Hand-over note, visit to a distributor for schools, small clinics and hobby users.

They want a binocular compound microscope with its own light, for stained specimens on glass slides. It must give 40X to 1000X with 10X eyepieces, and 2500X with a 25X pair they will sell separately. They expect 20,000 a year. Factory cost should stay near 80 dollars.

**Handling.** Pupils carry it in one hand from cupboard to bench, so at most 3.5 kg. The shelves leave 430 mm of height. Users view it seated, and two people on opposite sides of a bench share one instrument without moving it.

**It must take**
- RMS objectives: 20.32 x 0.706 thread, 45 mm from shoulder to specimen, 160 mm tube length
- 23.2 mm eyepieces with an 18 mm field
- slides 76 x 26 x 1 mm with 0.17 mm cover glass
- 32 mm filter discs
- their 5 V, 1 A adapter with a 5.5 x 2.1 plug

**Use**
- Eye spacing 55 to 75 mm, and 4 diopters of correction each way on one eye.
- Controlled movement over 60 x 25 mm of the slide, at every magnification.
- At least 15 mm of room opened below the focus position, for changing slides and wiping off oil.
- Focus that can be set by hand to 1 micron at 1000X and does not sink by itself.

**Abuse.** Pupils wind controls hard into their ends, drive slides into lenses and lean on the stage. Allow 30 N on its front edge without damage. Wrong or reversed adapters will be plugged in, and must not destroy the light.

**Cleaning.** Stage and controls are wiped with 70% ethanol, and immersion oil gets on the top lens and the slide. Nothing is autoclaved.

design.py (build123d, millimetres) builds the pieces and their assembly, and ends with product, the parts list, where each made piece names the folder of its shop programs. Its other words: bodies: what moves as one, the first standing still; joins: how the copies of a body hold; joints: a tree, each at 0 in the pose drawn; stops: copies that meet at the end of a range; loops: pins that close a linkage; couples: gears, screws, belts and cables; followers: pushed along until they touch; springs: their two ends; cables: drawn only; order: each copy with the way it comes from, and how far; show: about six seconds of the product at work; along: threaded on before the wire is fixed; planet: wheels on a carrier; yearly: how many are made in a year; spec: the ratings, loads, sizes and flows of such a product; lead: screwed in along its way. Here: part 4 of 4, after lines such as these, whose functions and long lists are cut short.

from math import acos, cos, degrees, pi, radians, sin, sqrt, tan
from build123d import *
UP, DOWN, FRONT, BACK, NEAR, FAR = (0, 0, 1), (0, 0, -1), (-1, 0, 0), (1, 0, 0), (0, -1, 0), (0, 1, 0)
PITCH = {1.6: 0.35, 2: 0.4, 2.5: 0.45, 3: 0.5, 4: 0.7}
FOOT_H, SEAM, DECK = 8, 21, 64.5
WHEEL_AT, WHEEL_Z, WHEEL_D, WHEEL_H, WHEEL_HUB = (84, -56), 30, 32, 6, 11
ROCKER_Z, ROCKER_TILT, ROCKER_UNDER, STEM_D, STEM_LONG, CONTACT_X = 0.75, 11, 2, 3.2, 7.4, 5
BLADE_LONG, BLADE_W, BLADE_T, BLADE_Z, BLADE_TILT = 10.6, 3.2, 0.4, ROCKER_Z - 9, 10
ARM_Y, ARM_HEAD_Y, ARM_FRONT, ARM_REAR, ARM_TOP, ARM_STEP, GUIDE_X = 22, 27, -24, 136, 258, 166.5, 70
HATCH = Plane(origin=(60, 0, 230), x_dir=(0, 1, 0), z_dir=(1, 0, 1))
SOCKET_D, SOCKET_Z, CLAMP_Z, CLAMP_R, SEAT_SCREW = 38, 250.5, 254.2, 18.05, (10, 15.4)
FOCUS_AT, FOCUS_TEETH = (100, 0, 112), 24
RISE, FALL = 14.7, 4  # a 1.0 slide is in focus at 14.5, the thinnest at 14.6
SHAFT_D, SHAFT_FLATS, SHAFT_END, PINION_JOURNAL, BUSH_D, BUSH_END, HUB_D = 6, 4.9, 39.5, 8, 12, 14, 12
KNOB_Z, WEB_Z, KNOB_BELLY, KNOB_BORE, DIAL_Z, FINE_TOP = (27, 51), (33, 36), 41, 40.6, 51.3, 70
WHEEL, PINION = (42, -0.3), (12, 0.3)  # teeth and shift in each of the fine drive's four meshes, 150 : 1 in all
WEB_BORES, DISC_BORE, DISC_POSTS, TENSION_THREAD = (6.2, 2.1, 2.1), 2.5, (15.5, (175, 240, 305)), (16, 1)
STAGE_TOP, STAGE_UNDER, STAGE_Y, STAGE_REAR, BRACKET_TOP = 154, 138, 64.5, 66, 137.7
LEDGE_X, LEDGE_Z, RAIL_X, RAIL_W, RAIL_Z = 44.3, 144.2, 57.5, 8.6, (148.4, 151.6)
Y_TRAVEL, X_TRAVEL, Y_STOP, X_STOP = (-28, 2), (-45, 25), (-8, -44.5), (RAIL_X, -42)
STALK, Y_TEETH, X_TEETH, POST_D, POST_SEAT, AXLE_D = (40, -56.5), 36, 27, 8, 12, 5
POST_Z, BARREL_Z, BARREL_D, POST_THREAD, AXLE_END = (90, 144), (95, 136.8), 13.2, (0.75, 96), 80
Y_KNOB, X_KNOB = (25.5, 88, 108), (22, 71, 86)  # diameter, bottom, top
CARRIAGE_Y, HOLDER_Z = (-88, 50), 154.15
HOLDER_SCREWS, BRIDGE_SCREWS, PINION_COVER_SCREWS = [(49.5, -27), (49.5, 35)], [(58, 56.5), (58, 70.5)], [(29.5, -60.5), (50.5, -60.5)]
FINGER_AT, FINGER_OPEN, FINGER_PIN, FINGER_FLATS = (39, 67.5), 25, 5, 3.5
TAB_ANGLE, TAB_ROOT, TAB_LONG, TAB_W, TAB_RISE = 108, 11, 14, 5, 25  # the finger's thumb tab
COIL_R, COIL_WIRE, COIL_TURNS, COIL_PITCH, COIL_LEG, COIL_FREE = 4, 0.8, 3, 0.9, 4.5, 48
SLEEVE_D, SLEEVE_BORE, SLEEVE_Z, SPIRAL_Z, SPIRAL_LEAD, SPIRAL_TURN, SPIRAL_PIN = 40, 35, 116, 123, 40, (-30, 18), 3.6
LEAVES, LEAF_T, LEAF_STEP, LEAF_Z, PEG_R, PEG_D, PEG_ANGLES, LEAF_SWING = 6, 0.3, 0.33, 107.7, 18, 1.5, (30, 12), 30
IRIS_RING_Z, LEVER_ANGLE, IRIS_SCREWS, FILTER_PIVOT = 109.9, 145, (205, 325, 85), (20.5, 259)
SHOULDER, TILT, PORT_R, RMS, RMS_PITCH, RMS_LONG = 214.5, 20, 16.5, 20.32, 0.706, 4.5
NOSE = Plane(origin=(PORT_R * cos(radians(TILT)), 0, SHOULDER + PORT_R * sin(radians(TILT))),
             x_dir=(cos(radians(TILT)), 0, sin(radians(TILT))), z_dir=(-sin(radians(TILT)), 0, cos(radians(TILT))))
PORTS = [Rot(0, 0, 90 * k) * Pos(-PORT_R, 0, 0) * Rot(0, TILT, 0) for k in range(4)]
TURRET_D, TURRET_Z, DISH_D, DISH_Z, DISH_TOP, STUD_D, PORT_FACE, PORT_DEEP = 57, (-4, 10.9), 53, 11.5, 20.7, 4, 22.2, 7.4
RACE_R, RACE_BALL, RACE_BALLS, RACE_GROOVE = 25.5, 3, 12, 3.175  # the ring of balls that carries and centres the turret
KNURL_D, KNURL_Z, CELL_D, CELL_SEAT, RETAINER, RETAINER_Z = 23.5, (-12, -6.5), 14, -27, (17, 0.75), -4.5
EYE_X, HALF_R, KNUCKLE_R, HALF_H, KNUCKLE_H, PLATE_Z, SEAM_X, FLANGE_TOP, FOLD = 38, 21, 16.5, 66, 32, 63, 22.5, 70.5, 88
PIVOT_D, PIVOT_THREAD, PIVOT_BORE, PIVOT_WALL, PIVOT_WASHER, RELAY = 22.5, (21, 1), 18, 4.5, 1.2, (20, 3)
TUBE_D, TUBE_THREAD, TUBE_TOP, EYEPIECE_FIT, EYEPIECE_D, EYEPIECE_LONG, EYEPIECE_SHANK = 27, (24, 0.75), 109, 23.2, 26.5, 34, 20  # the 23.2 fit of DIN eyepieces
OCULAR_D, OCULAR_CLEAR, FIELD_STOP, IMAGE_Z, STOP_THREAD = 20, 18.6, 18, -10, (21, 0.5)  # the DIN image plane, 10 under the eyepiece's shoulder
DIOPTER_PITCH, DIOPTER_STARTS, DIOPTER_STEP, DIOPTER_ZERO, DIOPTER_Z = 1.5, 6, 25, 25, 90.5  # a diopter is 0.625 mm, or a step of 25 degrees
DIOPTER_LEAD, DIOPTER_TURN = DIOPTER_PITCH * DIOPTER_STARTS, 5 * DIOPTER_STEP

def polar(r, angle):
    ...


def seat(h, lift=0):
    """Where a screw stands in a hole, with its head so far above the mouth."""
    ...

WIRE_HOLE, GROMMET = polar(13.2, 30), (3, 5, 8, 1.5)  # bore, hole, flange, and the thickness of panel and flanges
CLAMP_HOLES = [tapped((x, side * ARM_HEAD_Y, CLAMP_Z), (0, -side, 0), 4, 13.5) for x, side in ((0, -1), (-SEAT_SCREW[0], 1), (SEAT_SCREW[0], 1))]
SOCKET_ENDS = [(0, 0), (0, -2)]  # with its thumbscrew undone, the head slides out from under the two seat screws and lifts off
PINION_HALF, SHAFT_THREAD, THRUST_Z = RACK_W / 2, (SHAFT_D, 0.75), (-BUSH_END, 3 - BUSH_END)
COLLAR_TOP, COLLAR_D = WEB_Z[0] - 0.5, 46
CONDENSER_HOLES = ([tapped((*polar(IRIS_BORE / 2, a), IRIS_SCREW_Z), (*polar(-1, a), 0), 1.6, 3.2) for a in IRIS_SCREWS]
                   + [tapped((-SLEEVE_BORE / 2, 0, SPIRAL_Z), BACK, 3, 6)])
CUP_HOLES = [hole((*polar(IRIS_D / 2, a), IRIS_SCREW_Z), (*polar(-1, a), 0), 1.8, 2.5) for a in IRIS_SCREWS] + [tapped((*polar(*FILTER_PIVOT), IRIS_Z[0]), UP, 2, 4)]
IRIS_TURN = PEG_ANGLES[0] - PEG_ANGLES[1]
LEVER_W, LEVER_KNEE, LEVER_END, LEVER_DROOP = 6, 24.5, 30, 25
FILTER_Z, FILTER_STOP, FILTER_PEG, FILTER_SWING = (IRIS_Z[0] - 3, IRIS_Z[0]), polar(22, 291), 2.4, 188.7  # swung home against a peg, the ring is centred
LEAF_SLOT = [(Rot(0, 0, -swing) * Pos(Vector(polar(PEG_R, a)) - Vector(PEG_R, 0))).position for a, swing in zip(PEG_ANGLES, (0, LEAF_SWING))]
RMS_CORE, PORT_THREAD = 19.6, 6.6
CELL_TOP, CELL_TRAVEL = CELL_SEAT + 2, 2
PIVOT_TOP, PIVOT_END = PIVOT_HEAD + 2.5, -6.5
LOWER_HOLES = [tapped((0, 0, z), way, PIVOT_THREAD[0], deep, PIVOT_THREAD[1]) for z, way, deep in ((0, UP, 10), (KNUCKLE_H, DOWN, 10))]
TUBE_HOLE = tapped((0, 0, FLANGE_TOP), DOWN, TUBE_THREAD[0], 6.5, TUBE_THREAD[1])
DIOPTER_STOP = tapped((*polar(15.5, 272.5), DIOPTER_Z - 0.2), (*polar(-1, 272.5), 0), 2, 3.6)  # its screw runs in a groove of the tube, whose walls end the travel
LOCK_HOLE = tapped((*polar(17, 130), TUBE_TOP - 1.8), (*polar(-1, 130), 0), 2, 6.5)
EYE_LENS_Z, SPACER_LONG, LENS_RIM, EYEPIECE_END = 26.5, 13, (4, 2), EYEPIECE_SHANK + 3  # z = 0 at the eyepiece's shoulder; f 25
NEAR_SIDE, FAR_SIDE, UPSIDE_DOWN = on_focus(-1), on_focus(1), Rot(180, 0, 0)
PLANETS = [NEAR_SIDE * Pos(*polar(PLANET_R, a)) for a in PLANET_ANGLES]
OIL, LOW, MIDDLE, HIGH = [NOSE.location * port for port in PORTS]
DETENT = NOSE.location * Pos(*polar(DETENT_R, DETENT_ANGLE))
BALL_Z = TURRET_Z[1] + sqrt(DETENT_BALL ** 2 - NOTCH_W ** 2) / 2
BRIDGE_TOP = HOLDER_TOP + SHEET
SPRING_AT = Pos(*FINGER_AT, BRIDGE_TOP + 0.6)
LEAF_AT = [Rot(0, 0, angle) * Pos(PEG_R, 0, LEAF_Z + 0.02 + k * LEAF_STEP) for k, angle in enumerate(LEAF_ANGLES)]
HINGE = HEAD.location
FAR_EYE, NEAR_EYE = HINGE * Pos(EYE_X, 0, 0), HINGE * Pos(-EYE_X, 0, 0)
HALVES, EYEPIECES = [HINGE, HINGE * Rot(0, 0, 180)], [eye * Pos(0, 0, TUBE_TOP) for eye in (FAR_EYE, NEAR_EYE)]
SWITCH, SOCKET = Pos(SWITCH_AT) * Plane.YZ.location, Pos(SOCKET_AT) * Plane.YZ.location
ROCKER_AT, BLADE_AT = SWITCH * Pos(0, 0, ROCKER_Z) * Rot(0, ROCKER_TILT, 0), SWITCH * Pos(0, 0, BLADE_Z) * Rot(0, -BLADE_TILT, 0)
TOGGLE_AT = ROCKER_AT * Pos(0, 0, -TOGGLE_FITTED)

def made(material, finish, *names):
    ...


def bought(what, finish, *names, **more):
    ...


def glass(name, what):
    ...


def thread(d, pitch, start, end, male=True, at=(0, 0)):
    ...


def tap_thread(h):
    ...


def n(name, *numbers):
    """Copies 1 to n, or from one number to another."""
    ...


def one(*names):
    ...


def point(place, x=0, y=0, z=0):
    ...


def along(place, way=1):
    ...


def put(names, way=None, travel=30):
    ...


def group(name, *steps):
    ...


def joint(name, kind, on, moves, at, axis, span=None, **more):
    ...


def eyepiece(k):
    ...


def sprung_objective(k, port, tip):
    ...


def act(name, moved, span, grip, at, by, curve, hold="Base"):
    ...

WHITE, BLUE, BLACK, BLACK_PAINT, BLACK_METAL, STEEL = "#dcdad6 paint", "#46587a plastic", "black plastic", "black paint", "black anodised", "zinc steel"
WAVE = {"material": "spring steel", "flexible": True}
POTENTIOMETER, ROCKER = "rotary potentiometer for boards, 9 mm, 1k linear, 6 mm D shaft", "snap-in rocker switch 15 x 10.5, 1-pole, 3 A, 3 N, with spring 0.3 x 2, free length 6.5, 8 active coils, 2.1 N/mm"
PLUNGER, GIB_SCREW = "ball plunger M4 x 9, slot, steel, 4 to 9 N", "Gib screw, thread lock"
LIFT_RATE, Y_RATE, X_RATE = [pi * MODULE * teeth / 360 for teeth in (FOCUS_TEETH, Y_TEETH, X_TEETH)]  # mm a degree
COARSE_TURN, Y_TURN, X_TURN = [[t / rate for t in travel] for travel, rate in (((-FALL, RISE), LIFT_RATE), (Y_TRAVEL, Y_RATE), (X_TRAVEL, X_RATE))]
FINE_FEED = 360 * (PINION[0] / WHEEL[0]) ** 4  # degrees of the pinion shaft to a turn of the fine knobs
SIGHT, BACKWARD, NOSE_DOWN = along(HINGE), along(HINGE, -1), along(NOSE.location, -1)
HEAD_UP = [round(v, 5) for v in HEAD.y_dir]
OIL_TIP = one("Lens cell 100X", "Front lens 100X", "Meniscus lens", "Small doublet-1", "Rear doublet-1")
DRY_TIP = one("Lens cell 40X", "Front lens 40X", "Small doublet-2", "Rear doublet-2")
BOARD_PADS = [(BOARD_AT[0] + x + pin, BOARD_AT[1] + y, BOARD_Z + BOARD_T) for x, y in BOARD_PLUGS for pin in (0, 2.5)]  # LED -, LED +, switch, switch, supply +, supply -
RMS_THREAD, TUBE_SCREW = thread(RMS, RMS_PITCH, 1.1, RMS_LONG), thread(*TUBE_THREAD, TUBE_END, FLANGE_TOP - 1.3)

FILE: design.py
THREADS = {
    "Tension bush": [thread(*TENSION_THREAD, 24.6, 29.5)], "Tension collar": [thread(*TENSION_THREAD, 23.5, 29.6, False)],
    "Coarse shaft": [thread(*SHAFT_THREAD, way * WEB_Z[1], way * SHAFT_END) for way in (-1, 1)], "Stalk post": [thread(POST_D, POST_THREAD[0], POST_Z[0], POST_THREAD[1])],
    "Holder thumbscrew": [thread(3, PITCH[3], -5.5, -1.1)], "Cross carriage": [thread(3, PITCH[3], RAIL_Z[0], HOLDER_Z, False, at) for at in HOLDER_SCREWS],
    "Lock nut": [thread(3, PITCH[3], 0, 3, False)], "Spiral pin": [thread(3, PITCH[3], -4.5, -1.1)], "Condenser body": [tap_thread(CONDENSER_HOLES[-1])],
    "Turret": [{**thread(RMS, RMS_PITCH, 0, 0, False), "from": point(port), "to": point(port, z=PORT_THREAD)} for port in PORTS],
    "Objective barrel 4X": [RMS_THREAD], "Objective barrel 10X": [RMS_THREAD], "Sprung objective barrel": [RMS_THREAD, thread(*RETAINER, RETAINER_Z, RMS_LONG, False)],
    "Cell retainer": [thread(*RETAINER, RETAINER_Z, -0.5)], "Head pivot": [thread(*PIVOT_THREAD, PIVOT_END, -1.5)], "Far prism housing": [tap_thread(h) for h in LOWER_HOLES],
    "Far tube flange": [tap_thread(TUBE_HOLE)], "Near tube flange": [tap_thread(TUBE_HOLE)], "Fixed tube": [TUBE_SCREW],
    "Diopter tube": [TUBE_SCREW],
    "Eyepiece barrel": [thread(*STOP_THREAD, -EYEPIECE_SHANK, 6 - EYEPIECE_SHANK, False)], "Field stop": [thread(*STOP_THREAD, 1.1 - EYEPIECE_SHANK, 4 - EYEPIECE_SHANK)],
}

product = {
    "name": "Binocular compound microscope 40X-2500X",  # 40X to 1000X with these eyepieces
    "yearly": 20000,
    "pieces": {
        **made("aluminium A380", WHITE, "Base", "Arm", "Head housing"),
        **made("aluminium A380", BLACK_PAINT, "Stage bracket", "Fixed plate", "Stage plate", "Far prism housing", "Near prism housing", "Far tube flange", "Near tube flange"),
        **made("zinc", "chrome", "Turret", "Finger cap"),
        **made("zinc", BLACK_PAINT, "Iris cup", "Iris ring", "Head plate"),
        **made("ABS", BLUE, "Near side cover", "Far side cover", "Handle liner", "Head cover", "Fine knob"),
        **made("ABS", BLACK, "Bottom tray", "Light housing", "Thumbwheel", "Coarse knob", "Stage knob", "Cross knob", "Pinion cover", "Filter ring", "Clamp knob", "Prism cover", "Hinge cap"),
        **made("ABS", "#55565c plastic", "Arm cover"),
        **made("ABS", "#dcdad6 plastic", "Rear cover"),
        **made("acetal (POM)", "white plastic", "First planet gear", "Middle planet gear", "Second planet gear"),
        **made("aluminium 6061-T6", BLACK_METAL, "Focus slider", "Cross carriage", "Tension collar", "Condenser body", "Nose dish", "Fixed tube", "Diopter tube", "Diopter ring",
               "Eyepiece barrel", "Lens spacer", "Field stop", "Cell retainer"),
        **made("brass C360", "brass", "Focus rack", "Stage rack", "Gib", "Sun gear", "Sun gear bush", "Tension bush", "Fine pinion", "Stalk post", "Head pivot"),
        **made("brass C360", "chrome", "Objective barrel 4X", "Objective barrel 10X", "Sprung objective barrel", "Lens cell 100X", "Lens cell 40X"),
        **made("brass C360", "nickel", "Cross rack", "Lock nut", "Holder thumbscrew", "Spiral pin"),
        **made("free-cutting steel 11SMnPb30", "blackened steel", "Pinion shaft", "Coarse shaft", "Knob hub", "Second planet pinion", "Stage pinion", "Cross pinion"),
        **made("stainless steel 303", "stainless steel", "Fine shaft"),
        **made("stainless steel 304", "stainless steel", "Slide holder", "Holder bridge", "Finger"),
        **made("steel DC01", STEEL, "Gear disc"),
        **made("spring steel", "blackened steel", "Iris leaf", "Detent ring"),
        **made("brass C260", "brass", "Ball cage"),
        **made("spring steel", "bright steel", "Finger spring", "Cell spring", "Clutch spring"),
        **made("foam", "black rubber", "Iris pad"),
        **made("FR4", "green plastic", "Driver board"),
        **glass("Collector lens", "collector lens 30 mm, plano-convex, f 25 mm, frosted back"),
        **glass("Condenser top lens", "condenser lens 12 mm, plano-convex, stepped rim, f 11.6 mm"),
        **glass("Condenser lens", "condenser lens 22 mm, biconvex, f 18 mm"),
        **glass("Large doublet", "achromatic doublet 12.5 mm, f 31 mm"),
        **glass("Middle doublet", "achromatic doublet 8 mm, f 20 mm"),
        **glass("Rear doublet", "achromatic doublet 8 mm, f 30 mm"),
        **glass("Small doublet", "achromatic doublet 6 mm, f 10 mm"),
        **glass("Meniscus lens", "meniscus lens 4 mm, radii 2 and 2.8, 1.1 thick, n 1.62"),
        **glass("Front lens 100X", "objective front lens 1.4 mm, radius 0.7, 0.9 thick, NA 1.25 oil"),
        **glass("Front lens 40X", "objective front lens 4 mm, half ball, stepped rim, NA 0.65"),
        **glass("Tube lens", "singlet lens 12.7 mm, plano-concave, f -104 mm"),  # with the relay lens it carries the image up to the eyepieces, at the same size
        **glass("Relay lens", "achromatic doublet 20 mm, f 109 mm"),
        **glass("Tilting prism", "Littrow prism 30-60-90, 14 mm, long side silvered"),
        **glass("Splitter prism", "50:50 beam splitter prism 18 mm, cemented to a rhomb and a cube"),
        **glass("Rhomb prism", "rhomboid prism 18 mm, offset 38 mm"),
        **glass("Eye lens", "achromatic doublet 20 mm, f 45 mm"),
        **glass("Field lens", "singlet lens 20 mm, plano-convex, f 45 mm"),
        **bought("white LED 1 W 3.1 V on a 20 mm aluminium star", "aluminium", "LED", material="aluminium", grams=2),
        **bought(POTENTIOMETER, STEEL, "Potentiometer", material="zinc steel", grams=3.4),
        **bought(POTENTIOMETER, "aluminium", "Potentiometer shaft", material="aluminium", grams=1.1),
        **bought(ROCKER, BLACK, "Power switch", "Switch rocker", material="pa66", grams=1),
        **bought(ROCKER, "white plastic", "Switch plunger", material="acetal (POM)", grams=0.016),
        **bought(ROCKER, "silver", "Switch contact blade", material="brass", grams=0.12),
        **bought(ROCKER, "bright steel", "Switch spring", material="spring steel", grams=0.03),
        **bought("JACK 5.5x2.1", BLACK, "Power socket"),  # for a plug-in 5 V adapter with its own protection, so that no mains enters
        **bought("rubber grommet for a 5 mm hole, 5 x 3, 1.5 mm panel", "black rubber", "Grommet", material="rubber", grams=0.19, flexible=True),
        **bought("rubber foot 15 x 8, screw hole M3, 5 kg", "black rubber", "Foot", material="rubber", grams=1.6),
        **bought(PLUNGER, "blackened steel", "Detent plunger, thread lock", material="mild steel", grams=0.67, threads=[thread(4, 0.7, -9, 0)]),
        **bought(PLUNGER, "hardened steel", "Detent ball", material="hardened steel", grams=0.064),
        **bought("shoulder screw 4 x 16, M3, 12.9", "blackened steel", "Turret stud, thread lock", material="alloy steel", threads=[thread(3, 0.5, -22, -16)]),
        **bought("ORING 32.2x1.5", "black rubber", "Condenser O-ring", material="rubber NBR"),
        **bought("wave spring washer 6.4 x 12 x 0.25, for 6 mm shaft, 110 N", "bright steel", "Tension wave washer", grams=0.16, **WAVE),
        **bought("wave spring washer 5.3 x 10 x 0.1, for 5 mm shaft, 15 N", "bright steel", "Cross wave washer", grams=0.05, **WAVE),
        **bought("wave spring washer 4.3 x 9 x 0.2, for 4 mm shaft, 40 N", "bright steel", "Turret wave washer", grams=0.08, **WAVE),
        **bought("wave spring washer 2.2 x 5 x 0.1, for 2 mm shaft, 10 N", "bright steel", "Filter wave washer", grams=0.01, **WAVE),
        **bought("wave spring washer 8 x 14 x 0.15, for 8 mm shaft, 25 N", "bright steel", "Stage wave washer", grams=0.12, **WAVE),
        **bought("wave spring washer for a 27 mm bore, 26.6 x 22.8 x 0.4, 70 N", "bright steel", "Hinge wave washer", grams=0.46, **WAVE),
        **bought("ISO4035 M6x0.75", STEEL, "Knob nut, thread lock"),
        **bought("ISO4035 M8x0.75", STEEL, "Stalk nut, thread lock"),
        **bought("ISO4035 M8x1", STEEL, "Socket nut"),
        **bought("ISO7089 M2.5", STEEL, "Clutch washer"),
        **bought("ISO7089 M3", STEEL, "Stage rack washer"),
        **bought("BALL 3", "hardened steel", "Race ball"),
        **bought("ISO2338 2x3", "bright steel", "Spring anchor pin"),
        **{name: {"bought": what, "finish": finish} for finish, table in {
            STEEL: {"Foot screw": "ISO7045 M3x20", "Light housing screw": "TAPPING 2.2x9.5", "LED screw": "ISO7045 M2x5", "Board screw": "ISO7045 M3x6", "Arm screw": "ISO4762 M4x10",
                    "Focus stop screw": "ISO4026 M3x20", "Slider screw": "ISO10642 M3x16", "Disc screw": "TAPPING 2.2x6.5", "Bracket screw": "ISO4762 M4x12",
                    "Fixed plate screw": "ISO10642 M3x10", "Stage rack screw": "ISO7045 M2.5x6", "Stage rack cap screw": "ISO4762 M3x6",
                    "Stage stop screw, thread lock": "ISO4026 M3x6", "Cross stop screw, thread lock": "ISO4026 M3x12",
                    "Cross rack screw": "ISO10642 M2x6", "Cross knob screw, nylon patch": "ISO7045 M2x6", "Pinion cover screw": "ISO7045 M2x5", "Bridge screw": "ISO7045 M2x3",
                    "Rear cover screw": "ISO7045 M3x6", "Filter screw, nylon patch": "ISO7045 M2x6", "Dish screw": "ISO10642 M3x16", "Head clamp screw": "ISO4026 M4x30", "Head seat screw, thread lock": "ISO4026 M4x10", "Head plate screw": "ISO10642 M3x8"},
            "blackened steel": {"Arm cover screw": "ISO7045 M3x6", "Iris screw": "ISO7045 M1.6x4", "Prism cover screw": "ISO10642 M2x5", "Flange screw": "ISO4762 M2x5",
                                "Eyepiece lock screw": "ISO4026 M2x5", "Diopter stop screw, thread lock": "ISO4026 M2x3", GIB_SCREW: "ISO4026 M2x4"}}.items() for name, what in table.items()},
    },
    "bodies": {
        "frame": one("Base", "Arm"),
        "thumbwheel": one("Thumbwheel", "Potentiometer shaft"),
        "rocker": one("Switch rocker", "Switch spring"),
        "switch plunger": one("Switch plunger"),
        "switch contact": one("Switch contact blade"),
        "coarse knobs": one("Coarse shaft", "Gear disc") + n("Coarse knob", 2) + n("Knob hub", 2) + n("Knob nut, thread lock", 2) + n("Disc screw", 3),
        "focus pinion": one("Pinion shaft", "Sun gear"),
        "second planet": one("Second planet gear", "Second planet pinion"),
        "middle planet": one("Middle planet gear"),
        "first planet": one("First planet gear"),
        "fine knobs": one("Fine shaft", "Fine pinion", "Clutch washer", "Clutch spring") + n("Fine knob", 2),
        "tension collar": one("Tension collar", "Tension wave washer"),
        "lift": one("Focus slider", "Focus rack", "Stage bracket", "Bracket screw", "Fixed plate", "Stage rack", "Stage rack washer", "Stage rack cap screw", "Stage stop screw, thread lock")
        + n("Slider screw", 3) + n("Fixed plate screw", 4) + n("Stage rack screw", 2),
        "stage": one("Stage plate", "Cross stop screw, thread lock", "Stalk post", "Stalk nut, thread lock", "Stage wave washer", "Cross wave washer", "Pinion cover", "Gib-2")
        + n("Pinion cover screw", 2) + n(GIB_SCREW, 4, 6),
        "stage knob": one("Stage pinion", "Stage knob"),
        "cross knob": one("Cross pinion", "Cross knob", "Cross knob screw, nylon patch"),
        "carriage": one("Cross carriage", "Cross rack", "Slide holder", "Holder bridge", "Spring anchor pin", "Finger spring", "Gib-3")
        + n("Cross rack screw", 2) + n("Holder thumbscrew", 2) + n("Bridge screw", 2) + n(GIB_SCREW, 7, 9),
        "finger": one("Finger", "Finger cap"),
        "condenser": one("Condenser body", "Condenser top lens", "Condenser lens", "Condenser O-ring", "Spiral pin", "Iris cup", "Iris pad", "Filter screw, nylon patch", "Filter wave washer") + n("Iris screw", 3),
        "iris ring": one("Iris ring"),
        **{f"leaf {k}": [f"Iris leaf-{k}"] for k in range(1, LEAVES + 1)},
        "filter ring": one("Filter ring"),
        "turret": one("Turret", "Detent ring", "Objective barrel 4X", "Objective barrel 10X", "Middle doublet") + n("Sprung objective barrel", 2) + n("Cell retainer", 2) + n("Cell spring", 2)
        + n("Large doublet", 2) + one("Ball cage") + n("Race ball", RACE_BALLS),
        "detent ball": one("Detent ball"),
        "oil tip": OIL_TIP,
        "dry tip": DRY_TIP,
        "clamp": one("Head clamp screw", "Clamp knob"),
        "head": one("Head housing", "Head cover", "Head plate", "Tube lens", "Tilting prism", "Hinge wave washer") + n("Head plate screw", 4),
        "far half": one("Far prism housing", "Relay lens", "Splitter prism", "Prism cover", "Far tube flange", "Fixed tube", "Hinge wave washer-2") + n("Head pivot", 2) + n("Prism cover screw", 4) + n("Flange screw", 3),
        "near half": one("Near prism housing", "Rhomb prism", "Prism cover-2", "Near tube flange", "Diopter tube", "Hinge cap") + n("Prism cover screw", 5, 8) + n("Flange screw", 4, 6),
        "diopter": one("Diopter ring", "Diopter stop screw, thread lock", "Eyepiece lock screw"),
        "far eyepiece": eyepiece(1),
        "near eyepiece": eyepiece(2),
    },
    "joins": [[*one(a, b), how] for how, pairs in {
        "glue": [("Near side cover", "Base"), ("Far side cover", "Base"), ("Collector lens", "Light housing"), ("Handle liner-1", "Arm"), ("Handle liner-2", "Arm"), ("Head cover", "Head housing"),
                 ("Condenser top lens", "Condenser body"), ("Condenser lens", "Condenser body"), ("Large doublet-1", "Objective barrel 4X"), ("Large doublet-2", "Objective barrel 10X"),
                 ("Middle doublet", "Objective barrel 10X"), *[(name, tip[0]) for tip in (OIL_TIP, DRY_TIP) for name in tip[1:]],
                 ("Detent ring", "Turret"), ("Tube lens", "Head plate"), ("Tilting prism", "Head plate"),
                 ("Splitter prism", "Far prism housing"), ("Rhomb prism", "Near prism housing"), ("Clamp knob", "Head clamp screw"),
                 ("Relay lens", "Head pivot-1"), ("Hinge cap", "Near prism housing"), ("Fine knob-1", "Fine shaft"), ("Fine knob-2", "Fine shaft")],
        "press": [("Thumbwheel", "Potentiometer shaft"), ("Sun gear bush", "Arm"), ("Tension bush", "Arm"), ("Knob hub-1", "Coarse knob-1"), ("Knob hub-2", "Coarse knob-2"),
                  ("Second planet pinion", "Second planet gear"), ("Sun gear", "Pinion shaft"), ("Fine pinion", "Fine shaft"),
                  ("Stalk post", "Stage plate"), ("Stage knob", "Stage pinion"), ("Spring anchor pin", "Holder bridge"), ("Finger cap", "Finger")],
        "solder": [("Potentiometer", "Driver board")],
        "snap": [("Power switch", "Base")]}.items() for a, b in pairs],
    "joints": [
        joint("brightness", "hinge", "frame", "thumbwheel", (*WHEEL_AT, WHEEL_Z), UP, (-150, 150)),
        joint("power", "hinge", "frame", "rocker", point(ROCKER_AT), UP, (-2 * ROCKER_TILT, 0)),
        joint("switch plunger", "slide", "rocker", "switch plunger", point(TOGGLE_AT), along(TOGGLE_AT), (0, 0.6)),
        joint("switch contact", "hinge", "frame", "switch contact", point(BLADE_AT), UP, (0, 2 * BLADE_TILT)),
        joint("coarse focus", "hinge", "frame", "focus pinion", FOCUS_AT, FAR, COARSE_TURN, holds_by=one("Tension wave washer", "Knob hub-2")),
        joint("fine feed", "hinge", "focus pinion", "coarse knobs", FOCUS_AT, FAR),  # what the fine drive puts between the two
        *[joint(name, "hinge", "coarse knobs", name, point(place, z=WEB_Z[1]), FAR) for name, place in zip(("second planet", "middle planet", "first planet"), PLANETS)],
        joint("fine focus", "hinge", "coarse knobs", "fine knobs", FOCUS_AT, FAR, holds_by=one("Clutch washer", "Gear disc")),
        joint("tension", "screw", "frame", "tension collar", point(FAR_SIDE, z=COLLAR_TOP), FAR, (-180, 72), pitch=TENSION_THREAD[1]),  # from slack until the washer is nearly flat
        joint("focus", "slide", "frame", "lift", (GUIDE_X + 3, 0, FOCUS_AT[2]), UP, (-FALL, RISE)),
        joint("stage travel", "slide", "lift", "stage", (0, 0, STAGE_UNDER), BACK, Y_TRAVEL),
        joint("stage knob", "hinge", "stage", "stage knob", (*STALK, Y_KNOB[2]), UP, Y_TURN, holds_by=one("Stage wave washer", "Stage pinion")),
        joint("cross travel", "slide", "stage", "carriage", (RAIL_X, 0, RAIL_Z[1]), FAR, X_TRAVEL),
        joint("cross knob", "hinge", "stage", "cross knob", (*STALK, X_KNOB[2]), UP, X_TURN, holds_by=one("Cross wave washer", "Cross knob")),
        joint("finger", "hinge", "carriage", "finger", (*FINGER_AT, BRIDGE_TOP), DOWN, (0, FINGER_OPEN)),
        joint("condenser", "screw", "lift", "condenser", (0, 0, SPIRAL_Z), UP, SPIRAL_TURN, pitch=SPIRAL_LEAD, holds_by=one("Condenser O-ring", "Stage bracket")),
        joint("iris", "hinge", "condenser", "iris ring", (0, 0, IRIS_RING_Z), DOWN, (0, IRIS_TURN), holds_by=one("Iris pad", "Iris ring")),
        *[joint(f"leaf {k}", "hinge", "condenser", f"leaf {k}", point(place), UP) for k, place in enumerate(LEAF_AT, 1)],
        joint("filter", "hinge", "condenser", "filter ring", (*polar(*FILTER_PIVOT), FILTER_Z[1]), UP, (0, FILTER_SWING), holds_by=one("Filter wave washer", "Filter ring")),
        joint("nosepiece", "hinge", "frame", "turret", point(NOSE.location), along(NOSE.location), holds_by=one("Detent ball", "Detent ring")),
        joint("detent", "slide", "frame", "detent ball", point(DETENT, z=BALL_Z), along(DETENT), (-0.1, 0.5)),
        joint("oil tip", "slide", "turret", "oil tip", point(OIL, z=CELL_SEAT), along(OIL), (0, CELL_TRAVEL)),
        joint("dry tip", "slide", "turret", "dry tip", point(HIGH, z=CELL_SEAT), along(HIGH), (0, CELL_TRAVEL)),
        joint("head clamp", "screw", "frame", "clamp", CLAMP_HOLES[0]["at"], NEAR, (0, 14 * 360), pitch=PITCH[4], comes_out=True),
        joint("head turn", "hinge", "frame", "head", (0, 0, SOCKET_Z), UP, after={"head clamp": 360}, holds_by=one("Head clamp screw", "Head plate")),
        joint("head swing", "hinge", "head", "far half", point(HINGE), BACKWARD, holds_by=one("Hinge wave washer-1", "Head pivot-1")),
        joint("eye spacing", "hinge", "far half", "near half", point(HINGE, z=KNUCKLE_H), SIGHT, (0, FOLD), holds_by=one("Hinge wave washer-2", "Near prism housing")),
        joint("diopter", "screw", "near half", "diopter", point(NEAR_EYE, z=DIOPTER_Z), SIGHT, (-DIOPTER_TURN, DIOPTER_TURN), pitch=DIOPTER_LEAD),
        joint("far eyepiece", "slide", "far half", "far eyepiece", point(EYEPIECES[0]), SIGHT, (0, EYEPIECE_END + 2), comes_out=True),  # both also turn in their tubes
        joint("near eyepiece", "slide", "diopter", "near eyepiece", point(EYEPIECES[1]), SIGHT, (0, EYEPIECE_END + 2), comes_out=True),
    ],
    "stops": [{"joint": name, "at": at, "between": one(a, b)} for name, ends, a, b in (
        ("power", (-2 * ROCKER_TILT, 0), "Switch rocker", "Power switch"), ("switch contact", (0, 2 * BLADE_TILT), "Switch contact blade", "Power switch"),
        ("focus", [-FALL], "Focus slider", "Base"), ("focus", [RISE], "Focus slider", "Focus stop screw"), ("stage travel", Y_TRAVEL, "Stage plate", "Stage stop screw, thread lock"),
        ("cross travel", X_TRAVEL, "Cross carriage", "Cross stop screw, thread lock"), ("finger", (0, FINGER_OPEN), "Finger", "Slide holder"), ("iris", (0, IRIS_TURN), "Iris ring", "Iris cup"),
        ("condenser", SPIRAL_TURN[:1], "Spiral pin", "Stage bracket"), ("condenser", SPIRAL_TURN[1:], "Condenser body", "Stage bracket"),
        ("filter", (0, FILTER_SWING), "Filter ring", "Iris cup"), ("diopter", (-DIOPTER_TURN, DIOPTER_TURN), "Diopter stop screw, thread lock", "Diopter tube"),
        ("eye spacing", (0, FOLD), "Near prism housing", "Far prism housing"), ("oil tip", [0], "Lens cell 100X", "Sprung objective barrel-1"),
        ("dry tip", [0], "Lens cell 40X", "Sprung objective barrel-2"), ("oil tip", [CELL_TRAVEL], "Lens cell 100X", "Cell retainer-1"),
        ("dry tip", [CELL_TRAVEL], "Lens cell 40X", "Cell retainer-2")) for at in ends],
    "couples": [
        {"follows": "focus", "drive": "coarse focus", "ratio": LIFT_RATE, "between": one("Focus rack", "Pinion shaft")},
        *[{"follows": follows, "drive": drive, "ratio": way * PINION[0] / WHEEL[0], "between": one(wheel, pinion), "planet": True} for follows, drive, way, wheel, pinion in (
            ("first planet", "fine focus", -1, "First planet gear", "Fine pinion"), ("middle planet", "first planet", -1, "Middle planet gear", "First planet gear"),
            ("second planet", "middle planet", -1, "Second planet gear", "Middle planet gear"), ("fine feed", "second planet", 1, "Sun gear", "Second planet pinion"))],
        {"follows": "stage travel", "drive": "stage knob", "ratio": Y_RATE, "between": one("Stage rack", "Stage pinion")},
        {"follows": "cross travel", "drive": "cross knob", "ratio": X_RATE, "between": one("Cross rack", "Cross pinion")},
    ],
    "loops": [{"between": [f"leaf {k}", "iris ring"], "type": "slot", "at": point(place, *tuple(LEAF_SLOT[0])[:2]), "axis": list(UP),
               "along": list((LEAF_SLOT[1] - LEAF_SLOT[0]).normalized().rotate(Axis.Z, place.orientation.Z))} for k, place in enumerate(LEAF_AT, 1)],
    "followers": [{"joint": "detent", "between": one("Detent ball", "Detent ring"), "toward": -1},
                  *[follower for way in (1, -1) for follower in (  # the plunger stays on the blade and tips it either way
                      {"joint": "switch plunger", "between": one("Switch plunger", "Switch contact blade"), "toward": -1},
                      {"joint": "switch contact", "between": one("Switch contact blade", "Switch plunger"), "toward": way})]],
    "springs": [
        {"copy": "Switch spring-1", "from": ["rocker", point(ROCKER_AT)], "to": ["switch plunger", point(TOGGLE_AT)]},
        {"copy": "Finger spring-1", "from": ["carriage", point(SPRING_AT, COIL_R, COIL_LEG)], "to": ["finger", point(SPRING_AT, COIL_R, -COIL_LEG, COIL_TURNS * COIL_PITCH)]},
        *[{"copy": f"Cell spring-{k}", "from": ["turret", point(port, z=RETAINER_Z)], "to": [tip, point(port, z=CELL_TOP)]} for k, port, tip in ((1, OIL, "oil tip"), (2, HIGH, "dry tip"))],
    ],
    "cables": [{"d": 1.3, "finish": finish, "through": [["frame", list(p), list(way)] for p, way in run]} for finish, run in (
        ("black plastic", [(BOARD_PADS[0], UP), ((30, -8, 45), FRONT), ((WIRE_HOLE[0], WIRE_HOLE[1] + 0.7, DECK - 6), UP), ((WIRE_HOLE[0], WIRE_HOLE[1] + 0.7, DECK + 2), UP), ((2, 7, DECK + 1.8), FRONT)]),
        ("red plastic", [(BOARD_PADS[1], UP), ((30, -5, 43), FRONT), ((WIRE_HOLE[0], WIRE_HOLE[1] - 0.7, DECK - 6), UP), ((WIRE_HOLE[0], WIRE_HOLE[1] - 0.7, DECK + 3), UP), ((3, -6, DECK + 1.8), DOWN)]),
        ("red plastic", [(BOARD_PADS[2], UP), (point(SWITCH, CONTACT_X, 0, -16), BACK)]),
        ("red plastic", [(BOARD_PADS[3], UP), (point(SWITCH, 0, 0, -16), BACK)]),
        ("red plastic", [(BOARD_PADS[4], UP), (point(SOCKET, 2, 0, -13), BACK)]),
        ("black plastic", [(BOARD_PADS[5], UP), (point(SOCKET, -2, 0, -13), BACK)]))],
    "order": [
        group("stand",
              put("Arm"), put("Handle liner-1", NEAR), put("Handle liner-2", FAR), put("Arm cover", -HATCH.z_dir, 25), put(n("Arm cover screw", 2), -HATCH.z_dir, 25),
              group("dish", put("Nose dish"), put(one("Detent plunger, thread lock", "Detent ball"), along(NOSE.location))), put("@dish", NOSE_DOWN), put(n("Dish screw", 3), NOSE_DOWN),
              group("turret", put("Turret"), *[put(names, along(NOSE.location)) for names in ("Detent ring", "Ball cage", n("Race ball", RACE_BALLS))]),
              put("@turret", NOSE_DOWN), put("Turret wave washer", NOSE_DOWN), put("Turret stud, thread lock", NOSE_DOWN),
              sprung_objective(1, OIL, OIL_TIP), put("@objective 1", along(OIL, -1), 15),
              sprung_objective(2, HIGH, DRY_TIP), put("@objective 2", along(HIGH, -1), 15),
              group("objective 4X", put("Objective barrel 4X"), put("Large doublet-1", along(LOW))), put("@objective 4X", along(LOW, -1), 15),
              group("objective 10X", put("Objective barrel 10X"), put("Middle doublet", along(MIDDLE), 45), put("Large doublet-2", along(MIDDLE), 40)), put("@objective 10X", along(MIDDLE, -1), 15),
              group("stage",
                    put("Focus slider"), put("Focus rack", BACK), put(n("Slider screw", 2), FRONT), put("Stage bracket", FRONT), put("Slider screw-3", BACK), put("Bracket screw", FRONT, 20),
                    put("Fixed plate", UP), put(n("Fixed plate screw", 4), UP), put("Stage rack", DOWN), put(n("Stage rack screw", 2), DOWN), put("Stage rack washer", DOWN), put("Stage rack cap screw", DOWN),
                    put("Stage plate", BACK, 140), put("Gib-2", BACK, 100), put(n(GIB_SCREW, 4, 6), FAR), put("Stage stop screw, thread lock", DOWN),
                    group("carriage", put("Cross carriage"), put("Cross rack", DOWN), put(n("Cross rack screw", 2), DOWN)), put("@carriage", NEAR, 130),
                    put("Gib-3", FAR, 90), put(n(GIB_SCREW, 7, 9), BACK), put("Cross stop screw, thread lock", DOWN),
                    *[put(name, DOWN, 80) for name in ("Cross pinion", "Stalk post", "Stage pinion", "Pinion cover")], put(n("Pinion cover screw", 2), DOWN),
                    *[put(name, DOWN) for name in ("Stage knob", "Stage wave washer", "Stalk nut, thread lock", "Cross wave washer", "Cross knob", "Cross knob screw, nylon patch")],
                    group("holder", put("Holder bridge"), put("Spring anchor pin", UP), put("Finger spring", UP), put("Finger cap", UP), put("Finger", DOWN), put("Slide holder", DOWN), put(n("Bridge screw", 2), DOWN)),
                    put("@holder", UP), put(n("Holder thumbscrew", 2), UP),
                    group("condenser", put("Condenser body"), put("Condenser top lens", DOWN, 45), put("Condenser lens", DOWN, 35), put("Condenser O-ring", UP), put("Iris pad", DOWN),
                          group("iris", put("Iris cup"), *[put(leaf, UP) for leaf in n("Iris leaf", LEAVES)], put("Iris ring", UP),
                                put("Filter ring", DOWN), put("Filter wave washer", DOWN), put("Filter screw, nylon patch", DOWN)), put("@iris", DOWN),
                          *[put(name, -Vector(h["along"]), 10) for name, h in zip(n("Iris screw", 3), CUP_HOLES)]),
                    put("@condenser", DOWN, 45), put("Spiral pin", FRONT, 15)),
              put("@stage", DOWN, 110), put("Gib-1", DOWN, 90), put(n(GIB_SCREW, 3), FAR), put("Focus stop screw", UP, 15), put("Lock nut", UP, 15),
              *[group(f"knob {k}", put(f"Coarse knob-{k}"), put(f"Knob hub-{k}", side)) for k, side in ((1, NEAR), (2, FAR))],
              put("Pinion shaft", NEAR, 50), put("Sun gear bush", NEAR), put("Sun gear", NEAR), put("Coarse shaft", FAR, 80),
              *[put(name, FAR) for name in ("Tension bush", "Tension collar", "Tension wave washer", "@knob 2", "Knob nut, thread lock-2")],
              group("planet", put("Second planet pinion"), put("Second planet gear", NEAR)), group("fine shaft", put("Fine shaft"), put("Fine pinion", NEAR)),
              *[put(name, NEAR) for name in ("@knob 1", "Knob nut, thread lock", "@planet", "Middle planet gear", "First planet gear")], put("@fine shaft", NEAR, 130),
              put("Gear disc", NEAR), put(n("Disc screw", 3), NEAR), *[put(name, NEAR) for name in ("Clutch washer", "Clutch spring", "Fine knob-1")], put("Fine knob-2", FAR),
              put("Rear cover", BACK), put(n("Rear cover screw", 4), BACK)),
        put("Base"), put(one("Near side cover", "Far side cover"), UP), put("Grommet", UP), put("LED", UP), put(n("LED screw", 2), UP), put("Light housing", UP), put("Collector lens", UP),
        put(n("Light housing screw", 2), DOWN, 55),
        group("dimmer", put("Driver board"), put(one("Potentiometer", "Potentiometer shaft"), UP), put("Thumbwheel", UP)),
        {"put": ["@dimmer"], "path": [[0, 8, 0], [0, 0, -40]]}, put(n("Board screw", 4), DOWN),
        put("@stand", UP), put(n("Arm screw", 4), DOWN, 65), put(one("Power switch", "Switch rocker", "Switch spring", "Switch plunger", "Switch contact blade"), BACK),
        put("Power socket", BACK), put("Socket nut", FRONT, 12),
        put("Bottom tray", DOWN), put(n("Foot", 4), DOWN), put(n("Foot screw", 4), DOWN),

        group("head",
              group("binocular", put("Far prism housing"), put("Near prism housing", SIGHT, 80), put("Hinge wave washer-2", SIGHT, 40), put("Head pivot-2", SIGHT, 50),
                    put("Splitter prism", FAR, 70), put("Rhomb prism", NEAR, 70), put("Prism cover-1", FAR, 45), put("Prism cover-2", NEAR, 45),
                    put([f"Prism cover screw-{k}" for k in (2, 4, 5, 7)], HEAD_UP, 10), put([f"Prism cover screw-{k}" for k in (1, 3, 6, 8)], -Vector(HEAD_UP), 10),
                    put(one("Far tube flange", "Near tube flange"), SIGHT), put(n("Flange screw", 6), SIGHT),
                    *[put(name, SIGHT) for name in ("Hinge cap", "Fixed tube", "Diopter tube")], {**put("Diopter ring", SIGHT), "lead": DIOPTER_LEAD, "at": point(NEAR_EYE)},
                    put("Diopter stop screw, thread lock", along(NEAR_EYE * seat(DIOPTER_STOP)), 10), put("Eyepiece lock screw", along(NEAR_EYE * seat(LOCK_HOLE)), 10)),
              put("Head housing"), put("Head cover", UP), put("@binocular", SIGHT),
              group("pivot", put("Head pivot-1"), put("Relay lens", BACKWARD)), *[{"put": [name], "path": [[14 * v for v in BACKWARD], [0, 0, -50]]} for name in ("Hinge wave washer-1", "@pivot")],
              group("head plate", put("Head plate"), put("Tube lens", UP), put("Tilting prism", UP)), put("@head plate", DOWN, 40), put(n("Head plate screw", 4), DOWN)),
        put(n("Head seat screw, thread lock", 2), FAR, 15), {"put": ["@head"], "path": [[0, SOCKET_ENDS[1][1] + 0.2, 0], [0, 0, 30]]},
        group("clamp", put("Head clamp screw"), put("Clamp knob", NEAR)), put("@clamp", NEAR, 15),
        *[step for k in (1, 2) for step in (group(f"eyepiece {k}", put(eyepiece(k)[0]), *[put(name, BACKWARD, 55) for name in eyepiece(k)[1:]]), put(f"@eyepiece {k}", SIGHT))],
    ],
    "spec": {
        "volts": 5, "watts": 1.3, "size": [None, None, 385], "grams": 3100, "range_c": [5, 40], "meets": ["ethanol"], "wetted": one("Front lens 100X", "Lens cell 100X", "Stage plate", "Slide holder"),
        "mates": [["Turret-1", "RMS nosepiece"], ["Sprung objective barrel-1", "RMS objective"]],
        "work": [{"drive": drive, "by": "finger", "out": out, "travel": travel[1] - travel[0], "newtons": newtons} for drive, out, travel, newtons in (
            ("coarse focus", "focus", (-FALL, RISE), 2), ("stage knob", "stage travel", Y_TRAVEL, 1), ("cross knob", "cross travel", X_TRAVEL, 1))],
        "acts": [
            act("key press", "power", (0, -2 * ROCKER_TILT), "Switch rocker", point(SWITCH, -4, 0, 3), ["Switch spring-1", one("Switch plunger", "Switch contact blade")],
                [[0, 2.9], [-9, 2.2], [-11, 0.8], [-13, -0.6], [-21.5, -1.4], [-22, 2]]),
            act("set brightness", "brightness", (-150, 150), "Thumbwheel", (WHEEL_AT[0], WHEEL_AT[1] - WHEEL_D / 2, WHEEL_Z + 3), ["grease"], [[-150, 12], [-140, 10], [150, 10]]),
            act("open slide finger", "finger", (0, FINGER_OPEN), "Finger", point(Pos(*FINGER_AT, HOLDER_Z), *polar(24, TAB_ANGLE), 6.2), ["Finger spring-1"], [[0, 1.9], [FINGER_OPEN, 2.9]]),
            {"act": "thin pick", "mate": "slide", "hold": "Base-1", "by": ["adhesion to the stage"], "curve": [[0, 0.2], [2, 0.05], [30, 0.05]], "source": "worked"},
            act("knob detent", "nosepiece", (0, 90), "Turret", point(NOSE.location, 0, -TURRET_D / 2, 7), [one("Detent ball", "Detent ring"), one("Turret wave washer", "Turret"), "the plunger's spring"],
                [[0, 140], [1, 110], [3, 35], [87, 35], [89, -40], [90, 0]]),
            act("coarse focus", "coarse focus", (0, COARSE_TURN[1]), "Coarse knob", point(NEAR_SIDE, 25, 0, KNOB_BELLY), [one("Tension wave washer", "Knob hub-2"), "grease"], [[0, 230], [10, 190], [COARSE_TURN[1], 190]]),
            act("fine focus", "fine focus", (0, 360), "Fine knob", point(NEAR_SIDE, 16, 0, DIAL_Z + 10), [one("Clutch washer", "Gear disc"), "grease"], [[0, 4], [10, 3], [360, 3]]),
            act("move slide", "cross knob", (0, X_TURN[0]), "Cross knob", (STALK[0], STALK[1] - X_KNOB[0] / 2, 78), [one("Cross wave washer", "Cross knob"), "grease"], [[0, 35], [-10, 28], [X_TURN[0], 28]]),
            act("set eye spacing", "eye spacing", (0, FOLD), "Prism cover-2", point(NEAR_EYE, 0, HALF_R, 50), [one("Hinge wave washer-2", "Near prism housing"), "grease"], [[0, 8], [3, 7], [FOLD, 7]], "Prism cover"),
            act("set diopter", "diopter", (0, DIOPTER_TURN), "Diopter ring", point(NEAR_EYE, 0, 17, TUBE_TOP - 3), ["grease"], [[0, 40], [10, 30], [DIOPTER_TURN, 30]], "Prism cover-2"),
            act("set iris", "iris", (0, IRIS_TURN), "Iris ring", point(Rot(0, 0, LEVER_ANGLE), 28, LEVER_W / 2, IRIS_RING_Z + 0.5), [one("Iris pad", "Iris ring")], [[0, 35], [1, 30], [IRIS_TURN, 30]]),
            act("change eyepiece", "far eyepiece", (0, EYEPIECE_END + 2), "Eyepiece barrel", point(EYEPIECES[0], 0, EYEPIECE_D / 2, 20), [one("Eyepiece barrel", "Fixed tube")],
                [[0, 0.5], [EYEPIECE_END + 2, 0.3]], "Prism cover"),
        ],
    },
    "show": [
        {"move": {"power": -2 * ROCKER_TILT}, "seconds": 0.2},
        {"light": True, "move": {"brightness": 120}, "seconds": 0.6},
        {"move": {"finger": FINGER_OPEN}, "seconds": 0.4},
        {"move": {"finger": 0, "nosepiece": 270}, "seconds": 1.2},
        {"move": {"stage knob": -110, "cross knob": -110, "condenser": SPIRAL_TURN[1], "iris": 0.9 * IRIS_TURN}, "seconds": 1},
        {"move": {"eye spacing": 64, "head swing": 32, "diopter": 2 * DIOPTER_STEP}, "seconds": 1},
        {"move": {"coarse focus": COARSE_TURN[1] - 3 * FINE_FEED}, "seconds": 2},
        {"move": {"coarse focus": COARSE_TURN[1] - FINE_FEED, "fine focus": 2 * 360}, "seconds": 1.5},
    ],
}
